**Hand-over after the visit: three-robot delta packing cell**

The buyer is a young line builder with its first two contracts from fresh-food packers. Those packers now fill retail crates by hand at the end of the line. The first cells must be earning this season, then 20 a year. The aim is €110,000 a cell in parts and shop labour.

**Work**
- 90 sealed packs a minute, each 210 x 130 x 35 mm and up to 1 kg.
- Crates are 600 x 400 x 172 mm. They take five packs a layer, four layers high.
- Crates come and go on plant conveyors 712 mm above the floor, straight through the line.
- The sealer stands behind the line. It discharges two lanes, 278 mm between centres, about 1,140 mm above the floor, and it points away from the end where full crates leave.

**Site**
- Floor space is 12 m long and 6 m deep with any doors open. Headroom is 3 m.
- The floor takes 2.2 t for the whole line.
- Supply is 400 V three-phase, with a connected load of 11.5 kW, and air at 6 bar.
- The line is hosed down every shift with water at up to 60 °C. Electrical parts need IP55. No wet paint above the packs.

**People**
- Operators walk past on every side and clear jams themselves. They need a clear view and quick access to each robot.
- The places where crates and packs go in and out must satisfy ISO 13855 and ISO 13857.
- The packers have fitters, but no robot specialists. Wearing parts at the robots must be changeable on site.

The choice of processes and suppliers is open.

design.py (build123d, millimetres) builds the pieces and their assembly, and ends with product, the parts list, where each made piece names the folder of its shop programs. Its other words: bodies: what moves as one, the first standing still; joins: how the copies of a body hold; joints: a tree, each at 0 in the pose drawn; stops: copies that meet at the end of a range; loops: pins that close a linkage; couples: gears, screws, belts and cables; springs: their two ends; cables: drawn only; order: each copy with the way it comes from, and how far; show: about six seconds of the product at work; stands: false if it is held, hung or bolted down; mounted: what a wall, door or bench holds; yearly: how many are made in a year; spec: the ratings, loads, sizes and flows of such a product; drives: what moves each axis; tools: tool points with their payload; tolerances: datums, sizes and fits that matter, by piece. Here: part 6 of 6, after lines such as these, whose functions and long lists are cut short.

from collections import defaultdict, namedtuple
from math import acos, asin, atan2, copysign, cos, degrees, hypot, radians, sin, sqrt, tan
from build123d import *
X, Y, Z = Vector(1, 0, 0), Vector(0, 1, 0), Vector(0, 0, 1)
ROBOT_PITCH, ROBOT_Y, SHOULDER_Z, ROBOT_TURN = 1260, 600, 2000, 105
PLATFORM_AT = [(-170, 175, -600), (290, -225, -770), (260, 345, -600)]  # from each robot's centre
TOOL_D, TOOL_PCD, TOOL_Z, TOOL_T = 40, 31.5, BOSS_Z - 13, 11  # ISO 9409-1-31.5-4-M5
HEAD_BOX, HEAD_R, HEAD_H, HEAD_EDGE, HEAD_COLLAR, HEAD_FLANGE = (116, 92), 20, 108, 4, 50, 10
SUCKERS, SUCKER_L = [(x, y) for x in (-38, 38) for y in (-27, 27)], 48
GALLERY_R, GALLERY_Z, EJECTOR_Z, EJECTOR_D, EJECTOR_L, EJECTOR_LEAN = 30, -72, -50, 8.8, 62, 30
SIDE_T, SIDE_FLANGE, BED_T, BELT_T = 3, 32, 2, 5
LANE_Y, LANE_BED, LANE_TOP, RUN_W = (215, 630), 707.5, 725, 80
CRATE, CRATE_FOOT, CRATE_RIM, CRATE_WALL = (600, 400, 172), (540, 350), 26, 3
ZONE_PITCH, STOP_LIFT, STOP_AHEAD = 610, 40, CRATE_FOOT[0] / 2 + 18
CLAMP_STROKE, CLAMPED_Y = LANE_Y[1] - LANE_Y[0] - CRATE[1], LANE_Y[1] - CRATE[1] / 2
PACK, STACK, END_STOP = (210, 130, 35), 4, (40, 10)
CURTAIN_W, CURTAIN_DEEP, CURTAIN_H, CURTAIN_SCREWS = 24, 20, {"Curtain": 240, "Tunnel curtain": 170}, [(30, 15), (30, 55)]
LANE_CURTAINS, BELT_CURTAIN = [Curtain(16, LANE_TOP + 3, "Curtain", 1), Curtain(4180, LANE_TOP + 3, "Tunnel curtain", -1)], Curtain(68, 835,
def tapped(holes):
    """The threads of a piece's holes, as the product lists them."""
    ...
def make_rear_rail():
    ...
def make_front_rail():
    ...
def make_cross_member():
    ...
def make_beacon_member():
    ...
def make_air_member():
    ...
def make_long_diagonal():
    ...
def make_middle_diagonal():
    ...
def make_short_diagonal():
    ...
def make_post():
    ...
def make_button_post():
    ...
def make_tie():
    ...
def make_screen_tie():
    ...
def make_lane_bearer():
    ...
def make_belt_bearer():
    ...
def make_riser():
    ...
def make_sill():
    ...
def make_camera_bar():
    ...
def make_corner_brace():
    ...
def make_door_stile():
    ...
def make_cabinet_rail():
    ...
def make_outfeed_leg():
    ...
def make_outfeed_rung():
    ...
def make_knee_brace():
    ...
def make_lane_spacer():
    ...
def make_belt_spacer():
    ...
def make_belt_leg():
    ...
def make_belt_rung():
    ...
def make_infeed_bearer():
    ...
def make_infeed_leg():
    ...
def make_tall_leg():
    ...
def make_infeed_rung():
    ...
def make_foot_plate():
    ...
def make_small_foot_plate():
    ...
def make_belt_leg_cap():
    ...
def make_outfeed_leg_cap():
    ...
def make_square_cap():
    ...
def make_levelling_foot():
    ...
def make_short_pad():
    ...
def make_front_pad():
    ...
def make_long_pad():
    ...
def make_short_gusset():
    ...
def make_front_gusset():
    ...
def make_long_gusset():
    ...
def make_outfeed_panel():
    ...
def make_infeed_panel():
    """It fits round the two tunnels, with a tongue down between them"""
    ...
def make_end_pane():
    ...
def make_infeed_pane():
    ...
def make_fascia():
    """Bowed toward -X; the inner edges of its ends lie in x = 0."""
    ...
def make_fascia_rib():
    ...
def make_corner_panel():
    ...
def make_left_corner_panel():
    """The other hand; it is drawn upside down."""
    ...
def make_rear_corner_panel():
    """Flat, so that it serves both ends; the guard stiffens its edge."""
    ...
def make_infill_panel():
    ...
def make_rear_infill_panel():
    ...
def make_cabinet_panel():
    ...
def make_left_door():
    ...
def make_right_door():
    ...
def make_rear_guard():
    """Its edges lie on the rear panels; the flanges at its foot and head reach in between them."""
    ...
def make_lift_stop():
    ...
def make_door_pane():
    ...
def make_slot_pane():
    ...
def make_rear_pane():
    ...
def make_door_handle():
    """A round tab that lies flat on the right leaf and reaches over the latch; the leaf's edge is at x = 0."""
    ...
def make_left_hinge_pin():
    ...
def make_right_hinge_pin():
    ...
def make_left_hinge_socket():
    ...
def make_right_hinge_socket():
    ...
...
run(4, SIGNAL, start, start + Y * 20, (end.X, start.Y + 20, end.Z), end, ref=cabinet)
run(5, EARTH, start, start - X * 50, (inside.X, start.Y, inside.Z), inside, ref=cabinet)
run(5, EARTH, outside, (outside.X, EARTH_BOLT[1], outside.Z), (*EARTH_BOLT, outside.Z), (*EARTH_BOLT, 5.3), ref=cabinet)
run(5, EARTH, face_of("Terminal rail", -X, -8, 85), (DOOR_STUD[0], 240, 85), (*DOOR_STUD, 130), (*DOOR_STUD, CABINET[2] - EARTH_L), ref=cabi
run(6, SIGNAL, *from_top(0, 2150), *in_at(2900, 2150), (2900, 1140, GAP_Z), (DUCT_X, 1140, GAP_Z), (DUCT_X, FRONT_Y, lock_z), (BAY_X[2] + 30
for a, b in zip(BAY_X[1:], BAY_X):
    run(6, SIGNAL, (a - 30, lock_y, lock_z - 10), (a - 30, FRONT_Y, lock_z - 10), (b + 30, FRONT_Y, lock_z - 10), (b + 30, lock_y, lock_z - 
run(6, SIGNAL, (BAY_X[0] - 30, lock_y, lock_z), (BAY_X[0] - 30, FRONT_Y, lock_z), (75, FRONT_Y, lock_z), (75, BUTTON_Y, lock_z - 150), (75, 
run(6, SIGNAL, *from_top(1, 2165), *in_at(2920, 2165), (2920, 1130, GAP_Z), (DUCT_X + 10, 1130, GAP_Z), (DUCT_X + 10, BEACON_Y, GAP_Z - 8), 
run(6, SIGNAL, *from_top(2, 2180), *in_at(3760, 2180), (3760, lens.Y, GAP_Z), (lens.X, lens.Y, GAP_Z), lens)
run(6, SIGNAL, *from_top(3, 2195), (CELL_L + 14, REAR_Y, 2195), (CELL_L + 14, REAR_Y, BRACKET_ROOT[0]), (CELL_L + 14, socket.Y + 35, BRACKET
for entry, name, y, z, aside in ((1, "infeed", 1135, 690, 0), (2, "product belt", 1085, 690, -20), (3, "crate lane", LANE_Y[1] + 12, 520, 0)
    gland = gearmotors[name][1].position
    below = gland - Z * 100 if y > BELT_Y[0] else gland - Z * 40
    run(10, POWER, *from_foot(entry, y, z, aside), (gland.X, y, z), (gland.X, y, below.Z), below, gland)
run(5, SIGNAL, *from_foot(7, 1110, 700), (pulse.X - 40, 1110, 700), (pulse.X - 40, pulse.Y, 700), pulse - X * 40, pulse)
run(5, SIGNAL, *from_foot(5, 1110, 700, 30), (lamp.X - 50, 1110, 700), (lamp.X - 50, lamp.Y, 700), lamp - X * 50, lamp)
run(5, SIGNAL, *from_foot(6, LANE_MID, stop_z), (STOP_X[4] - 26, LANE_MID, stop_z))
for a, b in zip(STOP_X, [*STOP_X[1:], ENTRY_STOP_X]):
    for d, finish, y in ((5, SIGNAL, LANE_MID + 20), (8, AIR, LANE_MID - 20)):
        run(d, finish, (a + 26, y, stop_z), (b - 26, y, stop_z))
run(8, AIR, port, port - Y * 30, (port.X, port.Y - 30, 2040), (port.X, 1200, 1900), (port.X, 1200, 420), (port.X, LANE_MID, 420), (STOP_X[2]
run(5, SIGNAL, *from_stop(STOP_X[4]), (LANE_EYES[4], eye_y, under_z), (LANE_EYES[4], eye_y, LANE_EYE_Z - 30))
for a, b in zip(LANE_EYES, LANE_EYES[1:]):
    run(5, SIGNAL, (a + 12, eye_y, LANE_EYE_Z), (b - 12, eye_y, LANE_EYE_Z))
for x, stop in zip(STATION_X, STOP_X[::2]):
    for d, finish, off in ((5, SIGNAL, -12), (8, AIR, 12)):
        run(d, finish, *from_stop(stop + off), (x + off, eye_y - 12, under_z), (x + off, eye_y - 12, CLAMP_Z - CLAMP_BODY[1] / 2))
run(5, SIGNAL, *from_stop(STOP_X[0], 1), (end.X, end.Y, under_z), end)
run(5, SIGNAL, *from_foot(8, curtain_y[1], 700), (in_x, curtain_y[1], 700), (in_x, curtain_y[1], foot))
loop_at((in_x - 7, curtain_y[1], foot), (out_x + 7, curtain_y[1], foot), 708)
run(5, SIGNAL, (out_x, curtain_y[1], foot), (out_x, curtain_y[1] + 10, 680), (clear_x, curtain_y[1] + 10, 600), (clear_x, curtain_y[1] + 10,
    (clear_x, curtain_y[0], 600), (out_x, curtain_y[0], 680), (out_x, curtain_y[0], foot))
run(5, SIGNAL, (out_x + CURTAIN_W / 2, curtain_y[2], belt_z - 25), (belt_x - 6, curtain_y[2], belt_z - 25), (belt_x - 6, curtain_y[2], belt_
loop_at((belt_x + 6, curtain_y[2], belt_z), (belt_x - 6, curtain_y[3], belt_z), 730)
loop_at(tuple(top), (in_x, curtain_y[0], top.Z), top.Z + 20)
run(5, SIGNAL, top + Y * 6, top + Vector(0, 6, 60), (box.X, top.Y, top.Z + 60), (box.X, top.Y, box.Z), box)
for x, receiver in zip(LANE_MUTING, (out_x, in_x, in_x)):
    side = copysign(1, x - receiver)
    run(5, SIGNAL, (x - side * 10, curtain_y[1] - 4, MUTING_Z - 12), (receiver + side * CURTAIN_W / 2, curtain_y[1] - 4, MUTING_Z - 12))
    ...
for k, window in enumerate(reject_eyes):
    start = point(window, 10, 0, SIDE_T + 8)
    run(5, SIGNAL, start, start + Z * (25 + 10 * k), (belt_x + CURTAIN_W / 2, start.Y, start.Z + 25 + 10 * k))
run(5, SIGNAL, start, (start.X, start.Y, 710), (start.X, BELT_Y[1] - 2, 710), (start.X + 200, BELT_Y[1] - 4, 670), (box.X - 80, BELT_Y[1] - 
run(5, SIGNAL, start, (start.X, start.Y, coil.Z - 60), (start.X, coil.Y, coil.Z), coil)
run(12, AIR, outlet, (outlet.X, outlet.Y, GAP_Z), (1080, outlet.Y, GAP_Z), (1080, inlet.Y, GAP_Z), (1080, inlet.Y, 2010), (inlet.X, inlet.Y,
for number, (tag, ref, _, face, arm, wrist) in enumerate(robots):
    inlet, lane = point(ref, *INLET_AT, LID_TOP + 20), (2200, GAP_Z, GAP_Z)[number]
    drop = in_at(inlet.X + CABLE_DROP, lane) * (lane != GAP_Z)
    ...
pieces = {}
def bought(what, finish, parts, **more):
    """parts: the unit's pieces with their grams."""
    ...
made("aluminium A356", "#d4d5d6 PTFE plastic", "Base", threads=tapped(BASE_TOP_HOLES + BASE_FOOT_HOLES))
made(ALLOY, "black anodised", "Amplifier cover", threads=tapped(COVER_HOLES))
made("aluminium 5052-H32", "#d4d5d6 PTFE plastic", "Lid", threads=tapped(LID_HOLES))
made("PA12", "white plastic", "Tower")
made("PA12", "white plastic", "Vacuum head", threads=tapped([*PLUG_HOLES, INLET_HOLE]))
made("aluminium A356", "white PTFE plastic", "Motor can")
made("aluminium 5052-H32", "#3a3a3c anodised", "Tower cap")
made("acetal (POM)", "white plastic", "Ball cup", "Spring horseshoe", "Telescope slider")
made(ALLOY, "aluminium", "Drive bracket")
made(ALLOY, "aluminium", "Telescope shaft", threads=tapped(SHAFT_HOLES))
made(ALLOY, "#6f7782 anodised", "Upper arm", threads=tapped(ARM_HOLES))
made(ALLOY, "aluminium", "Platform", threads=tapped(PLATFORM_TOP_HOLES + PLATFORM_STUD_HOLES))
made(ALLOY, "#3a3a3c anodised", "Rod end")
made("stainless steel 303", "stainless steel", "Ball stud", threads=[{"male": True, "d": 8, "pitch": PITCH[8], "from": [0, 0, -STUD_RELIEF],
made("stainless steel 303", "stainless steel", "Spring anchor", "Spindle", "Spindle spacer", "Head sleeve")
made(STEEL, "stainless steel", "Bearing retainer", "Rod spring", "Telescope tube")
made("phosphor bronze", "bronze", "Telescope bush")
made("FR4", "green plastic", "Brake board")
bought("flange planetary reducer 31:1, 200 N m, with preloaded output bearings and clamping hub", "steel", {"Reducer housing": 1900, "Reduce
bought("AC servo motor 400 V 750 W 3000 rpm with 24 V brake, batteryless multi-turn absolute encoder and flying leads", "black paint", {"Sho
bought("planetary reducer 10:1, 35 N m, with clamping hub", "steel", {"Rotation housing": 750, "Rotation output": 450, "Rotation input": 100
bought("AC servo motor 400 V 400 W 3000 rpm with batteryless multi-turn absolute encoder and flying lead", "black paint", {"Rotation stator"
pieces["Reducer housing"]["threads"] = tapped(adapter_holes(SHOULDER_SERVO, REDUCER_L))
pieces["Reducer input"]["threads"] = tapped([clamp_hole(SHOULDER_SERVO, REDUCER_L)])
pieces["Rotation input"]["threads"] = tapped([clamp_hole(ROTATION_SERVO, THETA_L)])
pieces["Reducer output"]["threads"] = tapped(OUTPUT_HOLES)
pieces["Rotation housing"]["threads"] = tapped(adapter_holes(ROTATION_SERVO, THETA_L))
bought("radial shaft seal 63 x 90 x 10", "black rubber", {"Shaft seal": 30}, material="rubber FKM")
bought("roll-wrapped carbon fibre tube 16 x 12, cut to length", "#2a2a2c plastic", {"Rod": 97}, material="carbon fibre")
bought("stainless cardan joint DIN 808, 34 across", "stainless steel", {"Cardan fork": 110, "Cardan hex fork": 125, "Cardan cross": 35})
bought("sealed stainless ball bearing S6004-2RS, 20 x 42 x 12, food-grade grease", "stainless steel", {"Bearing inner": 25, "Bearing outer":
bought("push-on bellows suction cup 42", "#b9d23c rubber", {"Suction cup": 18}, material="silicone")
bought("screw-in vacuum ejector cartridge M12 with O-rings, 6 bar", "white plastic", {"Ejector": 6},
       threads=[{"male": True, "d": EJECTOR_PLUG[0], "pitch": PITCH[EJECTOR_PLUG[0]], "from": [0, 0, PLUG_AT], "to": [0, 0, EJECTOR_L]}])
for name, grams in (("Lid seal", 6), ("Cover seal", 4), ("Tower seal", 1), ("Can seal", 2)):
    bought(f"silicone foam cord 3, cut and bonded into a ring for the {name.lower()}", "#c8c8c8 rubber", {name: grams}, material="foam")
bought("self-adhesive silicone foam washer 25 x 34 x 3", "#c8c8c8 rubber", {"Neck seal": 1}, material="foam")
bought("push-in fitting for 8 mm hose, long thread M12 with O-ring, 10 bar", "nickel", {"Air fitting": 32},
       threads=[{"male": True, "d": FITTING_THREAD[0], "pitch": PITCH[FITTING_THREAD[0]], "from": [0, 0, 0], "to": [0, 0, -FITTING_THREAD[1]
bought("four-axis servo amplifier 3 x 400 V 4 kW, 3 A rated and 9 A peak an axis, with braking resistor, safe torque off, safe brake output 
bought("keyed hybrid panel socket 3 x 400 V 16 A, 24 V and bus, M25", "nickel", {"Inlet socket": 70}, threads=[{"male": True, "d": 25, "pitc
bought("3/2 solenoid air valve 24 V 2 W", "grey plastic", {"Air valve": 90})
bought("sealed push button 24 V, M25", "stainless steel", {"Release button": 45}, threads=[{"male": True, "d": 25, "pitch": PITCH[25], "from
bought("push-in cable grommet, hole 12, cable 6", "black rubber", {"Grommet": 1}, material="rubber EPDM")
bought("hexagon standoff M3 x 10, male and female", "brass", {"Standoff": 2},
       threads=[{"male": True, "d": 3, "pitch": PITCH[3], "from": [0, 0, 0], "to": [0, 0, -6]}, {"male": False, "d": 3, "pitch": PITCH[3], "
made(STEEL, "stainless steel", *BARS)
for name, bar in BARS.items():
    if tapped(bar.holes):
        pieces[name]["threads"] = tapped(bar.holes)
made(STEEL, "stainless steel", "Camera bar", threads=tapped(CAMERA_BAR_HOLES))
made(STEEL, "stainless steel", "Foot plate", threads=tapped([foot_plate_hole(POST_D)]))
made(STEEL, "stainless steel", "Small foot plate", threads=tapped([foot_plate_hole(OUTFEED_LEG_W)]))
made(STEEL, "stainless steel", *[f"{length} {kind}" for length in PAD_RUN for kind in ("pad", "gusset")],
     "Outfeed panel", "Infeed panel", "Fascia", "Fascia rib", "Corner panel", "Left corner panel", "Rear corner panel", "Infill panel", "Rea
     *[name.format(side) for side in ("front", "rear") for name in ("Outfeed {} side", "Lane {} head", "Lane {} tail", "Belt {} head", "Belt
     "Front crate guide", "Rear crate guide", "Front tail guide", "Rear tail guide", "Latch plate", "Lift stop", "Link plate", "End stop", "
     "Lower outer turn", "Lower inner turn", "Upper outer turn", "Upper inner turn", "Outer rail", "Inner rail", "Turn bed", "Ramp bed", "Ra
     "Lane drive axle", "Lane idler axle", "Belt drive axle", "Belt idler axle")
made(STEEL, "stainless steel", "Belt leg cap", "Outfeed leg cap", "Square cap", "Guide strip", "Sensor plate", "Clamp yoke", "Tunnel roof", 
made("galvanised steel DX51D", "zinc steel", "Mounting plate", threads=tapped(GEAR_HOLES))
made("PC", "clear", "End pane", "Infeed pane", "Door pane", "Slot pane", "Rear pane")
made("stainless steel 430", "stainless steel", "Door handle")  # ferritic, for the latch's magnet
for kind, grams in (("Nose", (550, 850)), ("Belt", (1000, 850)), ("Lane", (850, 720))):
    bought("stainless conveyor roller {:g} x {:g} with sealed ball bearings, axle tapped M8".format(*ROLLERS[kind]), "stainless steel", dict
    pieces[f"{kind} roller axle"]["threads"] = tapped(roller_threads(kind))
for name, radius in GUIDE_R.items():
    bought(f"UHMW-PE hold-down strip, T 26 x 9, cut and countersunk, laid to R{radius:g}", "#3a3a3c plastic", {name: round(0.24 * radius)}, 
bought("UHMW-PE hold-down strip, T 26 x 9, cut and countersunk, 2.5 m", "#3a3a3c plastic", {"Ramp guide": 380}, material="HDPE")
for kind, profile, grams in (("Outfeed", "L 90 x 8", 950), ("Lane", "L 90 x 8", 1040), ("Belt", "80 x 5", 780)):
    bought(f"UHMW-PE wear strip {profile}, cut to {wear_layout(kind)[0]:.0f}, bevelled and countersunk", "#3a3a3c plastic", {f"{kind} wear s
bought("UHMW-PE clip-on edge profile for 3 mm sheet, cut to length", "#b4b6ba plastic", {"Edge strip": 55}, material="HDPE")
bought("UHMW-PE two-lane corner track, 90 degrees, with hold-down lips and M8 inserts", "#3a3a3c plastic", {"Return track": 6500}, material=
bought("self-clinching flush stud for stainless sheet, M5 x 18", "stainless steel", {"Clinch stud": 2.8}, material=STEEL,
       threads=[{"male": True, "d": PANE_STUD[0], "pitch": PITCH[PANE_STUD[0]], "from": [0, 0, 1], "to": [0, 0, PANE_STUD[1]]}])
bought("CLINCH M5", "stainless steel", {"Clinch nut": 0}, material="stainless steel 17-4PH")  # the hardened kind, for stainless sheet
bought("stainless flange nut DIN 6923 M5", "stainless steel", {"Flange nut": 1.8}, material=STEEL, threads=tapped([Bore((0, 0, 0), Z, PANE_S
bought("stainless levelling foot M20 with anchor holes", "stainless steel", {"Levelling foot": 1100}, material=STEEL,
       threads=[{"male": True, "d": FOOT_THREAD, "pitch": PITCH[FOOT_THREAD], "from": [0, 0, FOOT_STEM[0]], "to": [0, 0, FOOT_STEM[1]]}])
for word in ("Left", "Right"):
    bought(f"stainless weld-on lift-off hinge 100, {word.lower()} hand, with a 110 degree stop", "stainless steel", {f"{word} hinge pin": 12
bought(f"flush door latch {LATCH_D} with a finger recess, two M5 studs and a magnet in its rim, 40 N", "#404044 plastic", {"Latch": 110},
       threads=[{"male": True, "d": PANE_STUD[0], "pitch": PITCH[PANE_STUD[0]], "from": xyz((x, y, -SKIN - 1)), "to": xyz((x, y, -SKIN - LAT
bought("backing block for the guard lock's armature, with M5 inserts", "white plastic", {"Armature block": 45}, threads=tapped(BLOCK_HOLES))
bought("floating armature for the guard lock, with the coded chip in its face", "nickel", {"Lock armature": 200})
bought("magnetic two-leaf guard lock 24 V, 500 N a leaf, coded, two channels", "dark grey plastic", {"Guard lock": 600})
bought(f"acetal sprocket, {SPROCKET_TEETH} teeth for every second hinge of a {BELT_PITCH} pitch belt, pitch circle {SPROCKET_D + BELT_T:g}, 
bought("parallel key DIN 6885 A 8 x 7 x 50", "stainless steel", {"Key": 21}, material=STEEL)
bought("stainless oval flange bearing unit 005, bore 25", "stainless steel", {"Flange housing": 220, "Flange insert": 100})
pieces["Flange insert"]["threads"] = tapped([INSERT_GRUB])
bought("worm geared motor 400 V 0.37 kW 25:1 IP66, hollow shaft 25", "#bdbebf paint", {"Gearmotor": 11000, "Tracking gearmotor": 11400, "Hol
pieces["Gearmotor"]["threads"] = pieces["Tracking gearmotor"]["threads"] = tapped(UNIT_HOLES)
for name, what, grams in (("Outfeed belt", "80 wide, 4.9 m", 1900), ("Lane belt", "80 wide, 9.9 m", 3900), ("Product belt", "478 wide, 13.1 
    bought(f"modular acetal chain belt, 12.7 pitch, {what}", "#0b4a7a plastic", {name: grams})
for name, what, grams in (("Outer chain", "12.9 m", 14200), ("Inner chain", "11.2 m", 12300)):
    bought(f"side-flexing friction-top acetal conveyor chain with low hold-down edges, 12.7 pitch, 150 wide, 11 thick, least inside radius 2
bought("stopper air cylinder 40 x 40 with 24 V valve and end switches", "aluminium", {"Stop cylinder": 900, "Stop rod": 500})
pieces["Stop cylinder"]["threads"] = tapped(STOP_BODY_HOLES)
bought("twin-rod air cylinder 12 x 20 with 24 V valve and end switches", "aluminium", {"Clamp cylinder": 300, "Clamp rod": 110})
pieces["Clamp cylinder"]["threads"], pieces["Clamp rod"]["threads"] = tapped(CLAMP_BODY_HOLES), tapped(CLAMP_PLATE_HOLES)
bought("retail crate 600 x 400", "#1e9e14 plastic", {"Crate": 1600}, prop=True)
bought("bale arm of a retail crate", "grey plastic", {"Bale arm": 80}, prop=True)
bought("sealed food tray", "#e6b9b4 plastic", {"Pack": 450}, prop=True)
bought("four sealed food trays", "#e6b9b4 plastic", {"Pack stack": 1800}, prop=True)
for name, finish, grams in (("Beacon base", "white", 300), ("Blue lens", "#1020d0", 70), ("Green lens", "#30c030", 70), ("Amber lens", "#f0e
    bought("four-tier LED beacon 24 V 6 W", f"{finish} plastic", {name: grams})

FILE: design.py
for name, finish, grams in (("Stop box", "#f0e830", 160), ("Stop button", "#d82020", 30)):
    bought("emergency stop station, two channels, 24 V", f"{finish} plastic", {name: grams})
for name, finish, grams in (("Touchscreen case", "stainless steel", 5500), ("Touchscreen bezel", "dark grey plastic", 300), ("Touchscreen glass", "white plastic", 250),
                            ("Start button", "#60c060 plastic", 30), ("Halt button", "#d85050 plastic", 30)):
    bought("touchscreen station 24 V 20 W", finish, {name: grams})
pieces["Touchscreen case"]["threads"] = tapped(SCREEN_HOLES)
bought("air regulator with manifold G1/2, 10 bar", "dark grey plastic", {"Air regulator": 700},
       threads=[{"male": False, "d": AIR_INLET.d, "pitch": 1.814, "from": list(AIR_INLET.at), "to": xyz(Vector(AIR_INLET.at) + Y * AIR_INLET.depth)}])
bought("air service unit G1/2, 10 bar: lockable shut-off, filter and solenoid dump valve 24 V 3 W", "dark grey plastic", {"Air unit": 1400},
       threads=[{"male": False, "d": SUPPLY_PORT.d, "pitch": 1.814, "from": list(SUPPLY_PORT.at), "to": xyz(Vector(SUPPLY_PORT.at) + Y * SUPPLY_PORT.depth)}])

for curtain in LANE_CURTAINS:
    for word, hand in (("emitter", curtain.hand), ("receiver", -curtain.hand)):
        bought(f"safety light curtain {word} 24 V 3 W, type 4, resolution 14, {CURTAIN_H[curtain.kind]} high, with four muting inputs, partial muting and blanking", "dark grey plastic",
               {f"{curtain.kind} {word}": 0.75 * CURTAIN_H[curtain.kind]}, threads=tapped(curtain_threads(hand)))
bought("photoelectric muting sensor 24 V with background suppression", "dark grey plastic", {"Muting sensor": 30}, threads=tapped(EYE_HOLES))
bought("vision camera with ring light 24 V 15 W, IP67", "white plastic", {"Camera": 900})
bought("diffuse photoelectric sensor 24 V", "blue plastic", {"Photo eye": 50}, threads=tapped(EYE_HOLES))
bought("stainless enclosure 600 x 640 x 220 IP66 with cable glands, wall lugs, blind bosses and earth stud", "stainless steel", {"Cabinet": 12500}, threads=tapped(CABINET_HOLES + CABINET_DOOR_HOLES))
bought("sealed cover for the enclosure, with earth stud", "stainless steel", {"Cabinet door": 6000})
bought("filter fan 24 V 5 W, 25 m3/h, IP55, cut-out 92", "grey plastic", {"Filter fan": 350}, threads=tapped(VENT_HOLES))
bought("outlet filter IP55, cut-out 92", "grey plastic", {"Outlet filter": 100}, threads=tapped(VENT_HOLES))
for name, what, grams in (("Inverter", "frequency inverter 400 V 0.55 kW with safe torque off", 1100), ("Isolator", "main switch with circuit breaker 400 V 25 A", 450), ("Contactor", "safety contactor 400 V 32 A with mirror contact, coil 24 V", 500),
                          ("Inverter breaker", "three-pole circuit breaker 400 V 10 A", 350),
                          ("Power supply", "power supply 400 V to 24 V 20 A with fuse", 1300), ("Safety relay", "two-channel modular safety relay 24 V with contactor monitoring and delayed outputs", 300), ("Controller", "logic, motion and vision controller 24 V 40 W", 1200),
                          ("Terminal rail", "rail of fused and earth terminals 400 V 32 A", 700)):
    bought(what, "grey plastic", {name: grams})
bought("mains plug IEC 60309 400 V 32 A", "red plastic", {"Mains plug": 280})


# ================================================================ at work: each robot picks off the belt and lays the pack in its crate
def pose(*targets):
    """Joint values that bring each platform to (x, y, z) from its robot's centre and turn its tool."""
    values = {}
    for number, (*platform, turn) in enumerate(targets):
        for k, (now, then) in enumerate(zip(arm_angles(PLATFORM_AT[number]), arm_angles(platform))):
            values[f"R{number + 1} shoulder {k + 1}"] = round(then - now, 1)
        values[f"R{number + 1} rotation"] = turn
    return values


def over(level, x, y):
    """The platform's place when the cups touch the top of a pack that lies at this level."""
    return x, y, level + PACK[2] + SUCKER_L + HEAD_H - TOOL_Z - SHOULDER_Z


CRATE_FLOOR, CRATE_Y, PICK_Y = LANE_BED + BELT_T + CRATE_WALL, CLAMPED_Y - ROBOT_Y, SPROCKET_Y["belt"][0] - ROBOT_Y
PICK, OVER_BELT, OVER_CRATE = over(BELT_FACE + PACK[2] + 8, -60, PICK_Y), (-60, PICK_Y, -680), (0, CRATE_Y, -700)
FIRST_LAYER, THIRD_LAYER = over(CRATE_FLOOR, 150, CRATE_Y + 65), over(CRATE_FLOOR + 2 * PACK[2], 0, CRATE_Y)
OVER_SLOT = (*FIRST_LAYER[:2], -900)
CYCLE = [((*OVER_CRATE, 90), (-250, PICK_Y, -700, 90), (*OVER_CRATE, 90)),
         ((*THIRD_LAYER, 90), (*over(BELT_FACE + 3, -250, PICK_Y), 180), (*THIRD_LAYER, 90)),
         ((*OVER_CRATE, 90), (-100, 50, -700, 90), (*OVER_CRATE, 90)),
         ((*OVER_BELT, -90), (*OVER_SLOT, 0), (110, PICK_Y, -680, -90)),
         ((*PICK, -90), (*FIRST_LAYER, 0), (110, *PICK[1:], -90)),
         ((*OVER_BELT, -90), (*OVER_SLOT, 0), (110, PICK_Y, -680, -90)),
         ((*PLATFORM_AT[0], 0), (*PLATFORM_AT[1], 0), (*PLATFORM_AT[2], 0))]


def release(free):
    """The first and the third station let their crates go, or hold them."""
    return {name: end * free for n in (1, 3) for name, end in ((f"crate stop {2 * n - 1}", -STOP_LIFT), (f"crate clamp {n}", CLAMP_STROKE))}


show = [{"move": {**pose(*targets), **{name: 300 * (k + 1) for name in gearmotors}, **release(k in (3, 4))}, "seconds": 0.9} for k, targets in enumerate(CYCLE)]


def copies(name, piece):
    return [place * piece for place in places[name]]


if __name__ == "__main__":
    assembly = Compound(children=[
        *copies("Front rail", make_front_rail()),  # Front rail
        *copies("Cross member", make_cross_member()),  # Cross member
        *copies("Air member", make_air_member()),  # Air member
        *copies("Beacon member", make_beacon_member()),  # Beacon member
        *copies("Rear rail", make_rear_rail()),  # Rear rail
        *copies("Long diagonal", make_long_diagonal()),  # Long diagonal
        *copies("Middle diagonal", make_middle_diagonal()),  # Middle diagonal
        *copies("Short diagonal", make_short_diagonal()),  # Short diagonal
        *copies("Short pad", make_short_pad()),  # Short pad
        *copies("Short gusset", make_short_gusset()),  # Short gusset
        *copies("Front pad", make_front_pad()),  # Front pad
        *copies("Front gusset", make_front_gusset()),  # Front gusset
        *copies("Long pad", make_long_pad()),  # Long pad
        *copies("Long gusset", make_long_gusset()),  # Long gusset
        *copies("Button post", make_button_post()),  # Button post
        *copies("Foot plate", make_foot_plate()),  # Foot plate
        *copies("Post", make_post()),  # Post
        *copies("Tie", make_tie()),  # Tie
        *copies("Lane bearer", make_lane_bearer()),  # Lane bearer
        *copies("Riser", make_riser()),  # Riser
        *copies("Belt bearer", make_belt_bearer()),  # Belt bearer
        *copies("Sill", make_sill()),  # Sill
        *copies("Corner brace", make_corner_brace()),  # Corner brace
        *copies("Camera bar", make_camera_bar()),  # Camera bar
        *copies("Outfeed panel", make_outfeed_panel()),  # Outfeed panel
        *copies("Fascia rib", make_fascia_rib()),  # Fascia rib
        *copies("Fascia", make_fascia()),  # Fascia
        *copies("Infeed panel", make_infeed_panel()),  # Infeed panel
        *copies("Corner panel", make_corner_panel()),  # Corner panel
        *copies("Left corner panel", make_left_corner_panel()),  # Left corner panel
        *copies("Infill panel", make_infill_panel()),  # Infill panel
        *copies("Rear corner panel", make_rear_corner_panel()),  # Rear corner panel
        *copies("Rear infill panel", make_rear_infill_panel()),  # Rear infill panel
        *copies("Cabinet panel", make_cabinet_panel()),  # Cabinet panel
        *copies("Screen bracket", make_screen_bracket()),  # Screen bracket
        *copies("Left hinge pin", make_left_hinge_pin()),  # Left hinge pin
        *copies("Left door", make_left_door()),  # Left door
        *copies("Left hinge socket", make_left_hinge_socket()),  # Left hinge socket
        *copies("Right hinge pin", make_right_hinge_pin()),  # Right hinge pin
        *copies("Right door", make_right_door()),  # Right door
        *copies("Right hinge socket", make_right_hinge_socket()),  # Right hinge socket
        *copies("Levelling foot", make_levelling_foot()),  # Levelling foot
        *copies("Base", make_base()),  # Base
        *copies("Drive bracket", make_drive_bracket()),  # Drive bracket
        *copies("Reducer housing", make_reducer_housing()),  # Reducer housing
        *copies("Reducer output", make_reducer_output()),  # Reducer output
        *copies("Reducer input", make_reducer_input()),  # Reducer input
        *copies("Shoulder stator", make_shoulder_stator()),  # Shoulder stator
        *copies("Shoulder rotor", make_shoulder_rotor()),  # Shoulder rotor
        *copies("Shoulder brake", make_shoulder_brake()),  # Shoulder brake
        *copies("Shoulder encoder", make_encoder()),  # Shoulder encoder
        *copies("Shaft seal", make_shaft_seal()),  # Shaft seal
        *copies("Can seal", make_can_seal()),  # Can seal
        *copies("Motor can", make_motor_can()),  # Motor can
        *copies("Neck seal", make_neck_seal()),  # Neck seal
        *copies("Upper arm", make_upper_arm()),  # Upper arm
        *copies("Ball stud", make_ball_stud()),  # Ball stud
        *copies("Rotation housing", make_rotation_housing()),  # Rotation housing
        *copies("Rotation output", make_rotation_output()),  # Rotation output
        *copies("Rotation input", make_rotation_input()),  # Rotation input
        *copies("Rotation stator", make_rotation_stator()),  # Rotation stator
        *copies("Rotation rotor", make_rotation_rotor()),  # Rotation rotor
        *copies("Rotation encoder", make_encoder()),  # Rotation encoder
        *copies("Standoff", make_standoff()),  # Standoff
        *copies("Brake board", make_brake_board()),  # Brake board
        *copies("Lid seal", make_lid_seal()),  # Lid seal
        *copies("Lid", make_lid()),  # Lid
        *copies("Grommet", make_grommet()),  # Grommet
        *copies("Amplifier cover", make_amplifier_cover()),  # Amplifier cover
        *copies("Cover seal", make_cover_seal()),  # Cover seal
        *copies("Amplifier", make_amplifier()),  # Amplifier
        *copies("Tower", make_tower()),  # Tower
        *copies("Tower seal", make_tower_seal()),  # Tower seal
        *copies("Tower cap", make_tower_cap()),  # Tower cap
        *copies("Inlet socket", make_inlet_socket()),  # Inlet socket
        *copies("Air valve", make_air_valve()),  # Air valve
        *copies("Cardan fork", make_cardan_fork()),  # Cardan fork
        *copies("Cardan cross", make_cardan_cross()),  # Cardan cross
        *copies("Telescope tube", make_telescope_tube()),  # Telescope tube
        *copies("Telescope bush", make_telescope_bush()),  # Telescope bush
        *copies("Platform", make_platform()),  # Platform
        *copies("Bearing outer", make_bearing_outer()),  # Bearing outer
        *copies("Bearing inner", make_bearing_inner()),  # Bearing inner
        *copies("Bearing retainer", make_bearing_retainer()),  # Bearing retainer
        *copies("Spindle", make_spindle()),  # Spindle
        *copies("Spindle spacer", make_spindle_spacer()),  # Spindle spacer
        *copies("Cardan hex fork", make_cardan_hex_fork()),  # Cardan hex fork
        *copies("Telescope shaft", make_telescope_shaft()),  # Telescope shaft
        *copies("Rod", make_rod()),  # Rod
        *copies("Rod end", make_rod_end()),  # Rod end
        *copies("Ball cup", make_ball_cup()),  # Ball cup
        *copies("Spring anchor", make_spring_anchor()),  # Spring anchor
        *copies("Spring horseshoe", make_spring_horseshoe()),  # Spring horseshoe
        *copies("Rod spring", make_rod_spring()),  # Rod spring
        *copies("Vacuum head", make_vacuum_head()),  # Vacuum head
        *copies("Ejector", make_ejector()),  # Ejector
        *copies("Suction cup", make_suction_cup()),  # Suction cup
        *copies("Air fitting", make_air_fitting()),  # Air fitting
        *copies("Lane front head", make_lane_front_head()),  # Lane front head
        *copies("Lane front tail", make_lane_front_tail()),  # Lane front tail
        *copies("Lane rear head", make_lane_rear_head()),  # Lane rear head
        *copies("Lane rear tail", make_lane_rear_tail()),  # Lane rear tail
        *copies("Lane spacer", make_lane_spacer()),  # Lane spacer
        *copies("Lane head bed", make_lane_head_bed()),  # Lane head bed
        *copies("Outfeed wear strip", make_outfeed_wear_strip()),  # Outfeed wear strip
        *copies("Lane wear strip", make_lane_wear_strip()),  # Lane wear strip
        *copies("Belt wear strip", make_belt_wear_strip()),  # Belt wear strip
        *copies("Lane tail bed", make_lane_tail_bed()),  # Lane tail bed
        *copies("Front crate guide", make_front_crate_guide()),  # Front crate guide
        *copies("Rear crate guide", make_rear_crate_guide()),  # Rear crate guide
        *copies("Stop cylinder", make_stop_cylinder()),  # Stop cylinder
        *copies("Stop rod", make_stop_rod()),  # Stop rod
        *copies("Sprocket", make_sprocket()),  # Sprocket
        *copies("Lane drive axle", make_lane_drive_axle()),  # Lane drive axle
        *copies("Key", make_key()),  # Key
        *copies("Flange housing", make_flange_housing()),  # Flange housing
        *copies("Flange insert", make_flange_insert()),  # Flange insert
        *copies("Gearmotor", make_gearmotor()),  # Gearmotor
        *copies("Hollow shaft", make_hollow_shaft()),  # Hollow shaft
        *copies("Lane idler axle", make_lane_idler_axle()),  # Lane idler axle
        *copies("Lane belt", make_lane_belt()),  # Lane belt
        *copies("Belt front head", make_belt_front_head()),  # Belt front head
        *copies("Belt front middle", make_belt_front_middle()),  # Belt front middle

        *copies("Belt front tail", make_belt_front_tail()),  # Belt front tail
        *copies("Belt rear head", make_belt_rear_head()),  # Belt rear head
        *copies("Belt rear middle", make_belt_rear_middle()),  # Belt rear middle
        *copies("Belt rear tail", make_belt_rear_tail()),  # Belt rear tail
        *copies("Belt spacer", make_belt_spacer()),  # Belt spacer
        *copies("Belt head bed", make_belt_head_bed()),  # Belt head bed
        *copies("Belt middle bed", make_belt_middle_bed()),  # Belt middle bed
        *copies("Belt tail bed", make_belt_tail_bed()),  # Belt tail bed
        *copies("Belt leg", make_belt_leg()),  # Belt leg
        *copies("Belt rung", make_belt_rung()),  # Belt rung
        *copies("Eye post", make_eye_post()),  # Eye post
        *copies("Belt drive axle", make_belt_drive_axle()),  # Belt drive axle
        *copies("Tracking gearmotor", make_tracking_gearmotor()),  # Tracking gearmotor
        *copies("Belt idler axle", make_belt_idler_axle()),  # Belt idler axle
        *copies("Product belt", make_product_belt()),  # Product belt
        *copies("Photo eye", make_photo_eye()),  # Photo eye
        *copies("Outfeed front side", make_outfeed_front_side()),  # Outfeed front side
        *copies("Outfeed rear side", make_outfeed_rear_side()),  # Outfeed rear side
        *copies("Outfeed bed", make_outfeed_bed()),  # Outfeed bed
        *copies("Outfeed nose", make_outfeed_nose()),  # Outfeed nose
        *copies("End stop", make_end_stop()),  # End stop
        *copies("Outfeed leg", make_outfeed_leg()),  # Outfeed leg
        *copies("Small foot plate", make_small_foot_plate()),  # Small foot plate
        *copies("Knee brace", make_knee_brace()),  # Knee brace
        *copies("Outfeed rung", make_outfeed_rung()),  # Outfeed rung
        *copies("Outfeed belt", make_outfeed_belt()),  # Outfeed belt
        *copies("Link plate", make_link_plate()),  # Link plate
        *copies("Edge strip", make_edge_strip()),  # Edge strip
        *copies("Guide strip", make_guide_strip()),  # Guide strip
        *copies("Ramp bed", make_ramp_bed()),  # Ramp bed
        *copies("Turn bed", make_turn_bed()),  # Turn bed
        *copies("Ramp side", make_ramp_side()),  # Ramp side
        *copies("Lower outer turn", make_lower_outer_turn()),  # Lower outer turn
        *copies("Upper outer turn", make_upper_outer_turn()),  # Upper outer turn
        *copies("Lower inner turn", make_lower_inner_turn()),  # Lower inner turn
        *copies("Upper inner turn", make_upper_inner_turn()),  # Upper inner turn
        *copies("Ramp rail", make_ramp_rail()),  # Ramp rail
        *copies("Outer rail", make_outer_rail()),  # Outer rail
        *copies("Inner rail", make_inner_rail()),  # Inner rail
        *copies("Infeed bearer", make_infeed_bearer()),  # Infeed bearer
        *copies("Infeed leg", make_infeed_leg()),  # Infeed leg
        *copies("Infeed rung", make_infeed_rung()),  # Infeed rung
        *copies("Tall leg", make_tall_leg()),  # Tall leg
        *copies("Outer chain", make_outer_chain()),  # Outer chain
        *copies("Inner chain", make_inner_chain()),  # Inner chain
        *copies("End pane", make_end_pane()),  # End pane
        *copies("Infeed pane", make_infeed_pane()),  # Infeed pane
        *copies("Beacon base", make_beacon_base()),  # Beacon base
        *copies("Blue lens", make_lens()),  # Blue lens
        *copies("Green lens", make_lens()),  # Green lens
        *copies("Amber lens", make_lens()),  # Amber lens
        *copies("Red lens", make_lens()),  # Red lens
        *copies("Stop box", make_stop_box()),  # Stop box
        *copies("Stop button", make_stop_button()),  # Stop button
        *copies("Touchscreen case", make_touchscreen_case()),  # Touchscreen case
        *copies("Touchscreen bezel", make_touchscreen_bezel()),  # Touchscreen bezel
        *copies("Touchscreen glass", make_touchscreen_glass()),  # Touchscreen glass
        *copies("Start button", make_push_button()),  # Start button
        *copies("Halt button", make_push_button()),  # Halt button
        *copies("Air regulator", make_air_regulator()),  # Air regulator
        *copies("Camera", make_camera()),  # Camera
        *copies("Guard lock", make_guard_lock()),  # Guard lock
        *copies("Crate", make_crate()),  # Crate
        *copies("Pack stack", make_pack_stack()),  # Pack stack
        *copies("Bale arm", make_bale_arm()),  # Bale arm
        *copies("Pack", make_pack()),  # Pack
        *copies("Rear guard", make_rear_guard()),  # Rear guard
        *copies("Rear pane", make_rear_pane()),  # Rear pane
        *copies("Door pane", make_door_pane()),  # Door pane
        *copies("Slot pane", make_slot_pane()),  # Slot pane
        *copies("Armature block", make_armature_block()),  # Armature block
        *copies("Lock armature", make_lock_armature()),  # Lock armature
        *copies("Latch", make_latch()),  # Latch
        *copies("Latch plate", make_latch_plate()),  # Latch plate
        *copies("Door handle", make_door_handle()),  # Door handle
        *copies("Cabinet", make_cabinet()),  # Cabinet
        *copies("Filter fan", make_filter_fan()),  # Filter fan
        *copies("Outlet filter", make_outlet_filter()),  # Outlet filter
        *copies("Inverter", make_inverter()),  # Inverter
        *copies("Isolator", make_isolator()),  # Isolator
        *copies("Contactor", make_contactor()),  # Contactor
        *copies("Power supply", make_power_supply()),  # Power supply
        *copies("Safety relay", make_safety_relay()),  # Safety relay
        *copies("Controller", make_controller()),  # Controller
        *copies("Terminal rail", make_terminal_rail()),  # Terminal rail
        *copies("Cabinet door", make_cabinet_door()),  # Cabinet door
        *copies("Mains plug", make_mains_plug()),  # Mains plug
        *copies("Screen tie", make_screen_tie()),  # Screen tie
        *copies("Cabinet rail", make_cabinet_rail()),  # Cabinet rail
        *copies("Door stile", make_door_stile()),  # Door stile
        *copies("Lift stop", make_lift_stop()),  # Lift stop
        *copies("Clinch stud", make_clinch_stud()),  # Clinch stud
        *copies("Flange nut", make_flange_nut()),  # Flange nut
        *copies("Release button", make_release_button()),  # Release button
        *copies("Telescope slider", make_telescope_slider()),  # Telescope slider
        *copies("Front tail guide", make_front_tail_guide()),  # Front tail guide
        *copies("Rear tail guide", make_rear_tail_guide()),  # Rear tail guide
        *copies("Nose roller", make_nose_roller()),  # Nose roller
        *copies("Nose roller axle", make_nose_roller_axle()),  # Nose roller axle
        *copies("Belt roller", make_belt_roller()),  # Belt roller
        *copies("Belt roller axle", make_belt_roller_axle()),  # Belt roller axle
        *copies("Lane roller", make_lane_roller()),  # Lane roller
        *copies("Lane roller axle", make_lane_roller_axle()),  # Lane roller axle
        *copies("Return track", make_return_track()),  # Return track
        *copies("Ramp guide", make_ramp_guide()),  # Ramp guide
        *copies("Outer lane outer guide", make_outer_lane_outer_guide()),  # Outer lane outer guide
        *copies("Outer lane inner guide", make_outer_lane_inner_guide()),  # Outer lane inner guide
        *copies("Inner lane outer guide", make_inner_lane_outer_guide()),  # Inner lane outer guide
        *copies("Inner lane inner guide", make_inner_lane_inner_guide()),  # Inner lane inner guide
        *copies("Air unit", make_air_unit()),  # Air unit
        *copies("Curtain emitter", make_curtain_emitter()),  # Curtain emitter
        *copies("Curtain receiver", make_curtain_receiver()),  # Curtain receiver
        *copies("Tunnel curtain emitter", make_tunnel_curtain_emitter()),  # Tunnel curtain emitter
        *copies("Tunnel curtain receiver", make_tunnel_curtain_receiver()),  # Tunnel curtain receiver
        *copies("Muting sensor", make_muting_sensor()),  # Muting sensor
        *copies("Sensor plate", make_sensor_plate()),  # Sensor plate
        *copies("Tunnel roof", make_tunnel_roof()),  # Tunnel roof
        *copies("Belt tunnel", make_belt_tunnel()),  # Belt tunnel
        *copies("Tail cover", make_tail_cover()),  # Tail cover
        *copies("Belt pan", make_belt_pan()),  # Belt pan
        *copies("Drive pan", make_drive_pan()),  # Drive pan
        *copies("Sag pan", make_sag_pan()),  # Sag pan
        *copies("Nose pan", make_nose_pan()),  # Nose pan
        *copies("Clinch nut", make_clinch_nut()),  # Clinch nut
        *copies("Clamp cylinder", make_clamp_cylinder()),  # Clamp cylinder
        *copies("Clamp rod", make_clamp_rod()),  # Clamp rod
        *copies("Clamp yoke", make_clamp_yoke()),  # Clamp yoke
        *copies("Belt leg cap", make_belt_leg_cap()),  # Belt leg cap
        *copies("Outfeed leg cap", make_outfeed_leg_cap()),  # Outfeed leg cap
        *copies("Square cap", make_square_cap()),  # Square cap
        *copies("Head sleeve", make_head_sleeve()),  # Head sleeve
        *copies("Mounting plate", make_mounting_plate()),  # Mounting plate
        *copies("Inverter breaker", make_inverter_breaker()),  # Inverter breaker
        *copies("Countersunk screw M5x20", sunk_screw(5, 20)),  # Countersunk screw M5x20
        *copies("Countersunk screw M5x16", sunk_screw(5, 16)),  # Countersunk screw M5x16
        *copies("Nut M20", nut(20)),  # Nut M20
        *copies("Dowel 6x18", dowel(6, 18)),  # Dowel 6x18
        *copies("Cap screw M5x18", cap_screw(5, 18)),  # Cap screw M5x18
        *copies("Cap screw M4x14", cap_screw(4, 14)),  # Cap screw M4x14
        *copies("Cap screw M6x20", cap_screw(6, 20)),  # Cap screw M6x20
        *copies("Cap screw M5x16", cap_screw(5, 16)),  # Cap screw M5x16
        *copies("Dowel 6x16", dowel(6, 16)),  # Dowel 6x16
        *copies("Cap screw M6x40", cap_screw(6, 40)),  # Cap screw M6x40
        *copies("Cap screw M8x25", cap_screw(8, 25)),  # Cap screw M8x25
        *copies("Cap screw M3x6", cap_screw(3, 6)),  # Cap screw M3x6
        *copies("Button screw M5x16", button_screw(5, 16)),  # Button screw M5x16
        *copies("Button screw M4x12", button_screw(4, 12)),  # Button screw M4x12
        *copies("Cap screw M4x60", cap_screw(4, 60)),  # Cap screw M4x60
        *copies("Cap screw M5x110", cap_screw(5, 110)),  # Cap screw M5x110
        *copies("Cap screw M4x30", cap_screw(4, 30)),  # Cap screw M4x30
        *copies("Dowel 6x32", dowel(6, 32)),  # Dowel 6x32
        *copies("Cap screw M3x8", cap_screw(3, 8)),  # Cap screw M3x8
        *copies("Dowel 5x14", dowel(5, 14)),  # Dowel 5x14
        *copies("Cap screw M5x20", cap_screw(5, 20)),  # Cap screw M5x20
        *copies("Bolt M16x45", hex_bolt(16, 45)),  # Bolt M16x45
        *copies("Nut M16", nut(16)),  # Nut M16
        *copies("Button screw M6x12", button_screw(6, 12)),  # Button screw M6x12
        *copies("Cap screw M8x16", cap_screw(8, 16)),  # Cap screw M8x16
        *copies("Nut M8", nut(8)),  # Nut M8
        *copies("Bolt M8x25", hex_bolt(8, 25)),  # Bolt M8x25
        *copies("Set screw M6x6", set_screw(6, 6)),  # Set screw M6x6
        *copies("Bolt M8x14", hex_bolt(8, 14)),  # Bolt M8x14
        *copies("Set screw M8x12", set_screw(8, 12)),  # Set screw M8x12
        *copies("Bolt M8x20", hex_bolt(8, 20)),  # Bolt M8x20
        *copies("Button screw M4x16", button_screw(4, 16)),  # Button screw M4x16
        *copies("Bolt M8x16", hex_bolt(8, 16)),  # Bolt M8x16
        *copies("Cap screw M4x20", cap_screw(4, 20)),  # Cap screw M4x20
        *copies("Button screw M6x16", button_screw(6, 16)),  # Button screw M6x16
        *copies("Cap screw M4x12", cap_screw(4, 12)),  # Cap screw M4x12
        *copies("Cap screw M5x80", cap_screw(5, 80)),  # Cap screw M5x80
        *copies("Nut M4", nut(4)),  # Nut M4
        *copies("Nut M6", nut(6)),  # Nut M6
        *copies("Nut M5", nut(5)),  # Nut M5
        *copies("Button screw M5x10", button_screw(5, 10)),  # Button screw M5x10
        *copies("Button screw M5x12", button_screw(5, 12)),  # Button screw M5x12
        *copies("Button screw M4x10", button_screw(4, 10)),  # Button screw M4x10
        *copies("Cap screw M4x10", cap_screw(4, 10)),  # Cap screw M4x10
    ])

product = {
    "name": "Three-robot delta crate packing cell",
    "yearly": 20,
    "pieces": {**pieces, **fasteners},

    "bodies": bodies,
    # Every foot is anchored to the floor through its two lugs; the anchors are the site's
    "stands": False,
    "mounted": [f"Levelling foot-{k + 1}" for k in range(len(places["Levelling foot"]))],
    # Pressed dowels (m6) and shaft seals hold by their own oversize, but are drawn at their nominal size
    "joins": joins,
    # Each shoulder has its whole range, but the controller allows only poses that keep the telescope within its stroke and the rods within
    #   40 degrees sideways and clear of the guards and the roof. The springs, which pull at the horseshoes, keep each rod from spinning on its balls
    "joints": joints,
    "stops": stops,
    "loops": loops,
    "couples": couples,
    "springs": springs,
    "drives": drives,
    "tools": tools,
    # Rails: mains 400 V 3-phase through the 25 A isolator (11.5 kW, 19 A with all at rated load); 400 V drive power behind two safety contactors in series, on leads of 4 mm2; 24 V 20 A from the power supply.
    # Each robot: one hybrid cable (3 x 400 V 16 A, 24 V, safe torque off, bus) from the terminal rail to its inlet and amplifier (4 kW, with braking resistor), which draws 5 A;
    #   from there one lead (power and encoder) to each shoulder motor (750 W, 2 A rated, 6 A peak) and to the rotation motor (400 W, 1.2 A rated, 3.6 A peak); the safe brake output
    #   (24 V 2 A) and four signals to the brake board, whose J2 to J4 lift the brakes (0.5 A each) and whose J5 opens the air valve (0.1 A). A brake lifts only while that output and
    #   its own switch are both on. With the drives off, the release button under the base lifts the brakes for as long as it is held.
    # Conveyors: an inverter and a cable (1.1 A) for each of the four gearmotors, all four behind one 10 A breaker (6 A together); belt encoder,
    #   seven crate stops and three side clamps on the controller's 24 V ports.
    # Safety: three guard locks and the front stop button in one two-channel loop, three light curtains and two more stop buttons in a second, to the safety relay; the eight muting
    #   sensors go to their curtains' receivers. The relay brakes the drives, and after 0.15 s drops both contactors, whose mirror contacts it watches, the safe torque off
    #   inputs of the amplifiers and the inverters, the brakes, and the dump valve (0.13 A), which vents the stops, the clamps and the heads.
    # Beacon, camera and touchscreen: 24 V and bus from the terminal rail. Cabinet fan: 24 V from the power supply.
    # Earth: from the terminal rail to the cabinet's stud and on to a bolt in the frame, to the cover's stud, and in every motor and robot cable.
    # Air: from the service unit on the rear wall to the regulator, and 6 bar from there to the crate stops, the side clamps and the robots' valves.
    "cables": cables,
    "order": order,
    "show": show,
    # An arm's pilot takes the reducer's flange, 63 h8 to ISO 9409-1; its slot takes the dowel, 6 h8 to ISO 2338
    "tolerances": {"Upper arm": {"general": "ISO 2768-mK",
                                 "features": [{"at": PILOT_WALL, "size": "H7"}, *[{"at": flank, "place": 0.02} for flank in DOWEL_FLANKS]]}},
    "spec": {"grams": 1700000, "volts": 400, "watts": 11500, "ip": 55,
             "flows": [{"of": "air", "bar": 6, "bore": 3, "in": xyz(point(one.face * HEAD_INLET, 0, 0, 2)),
                        "out": xyz(point(one.face * ejector_axis(*SUCKERS[0]).location, 0, 0, EJECTOR_L))} for one in robots]},
}
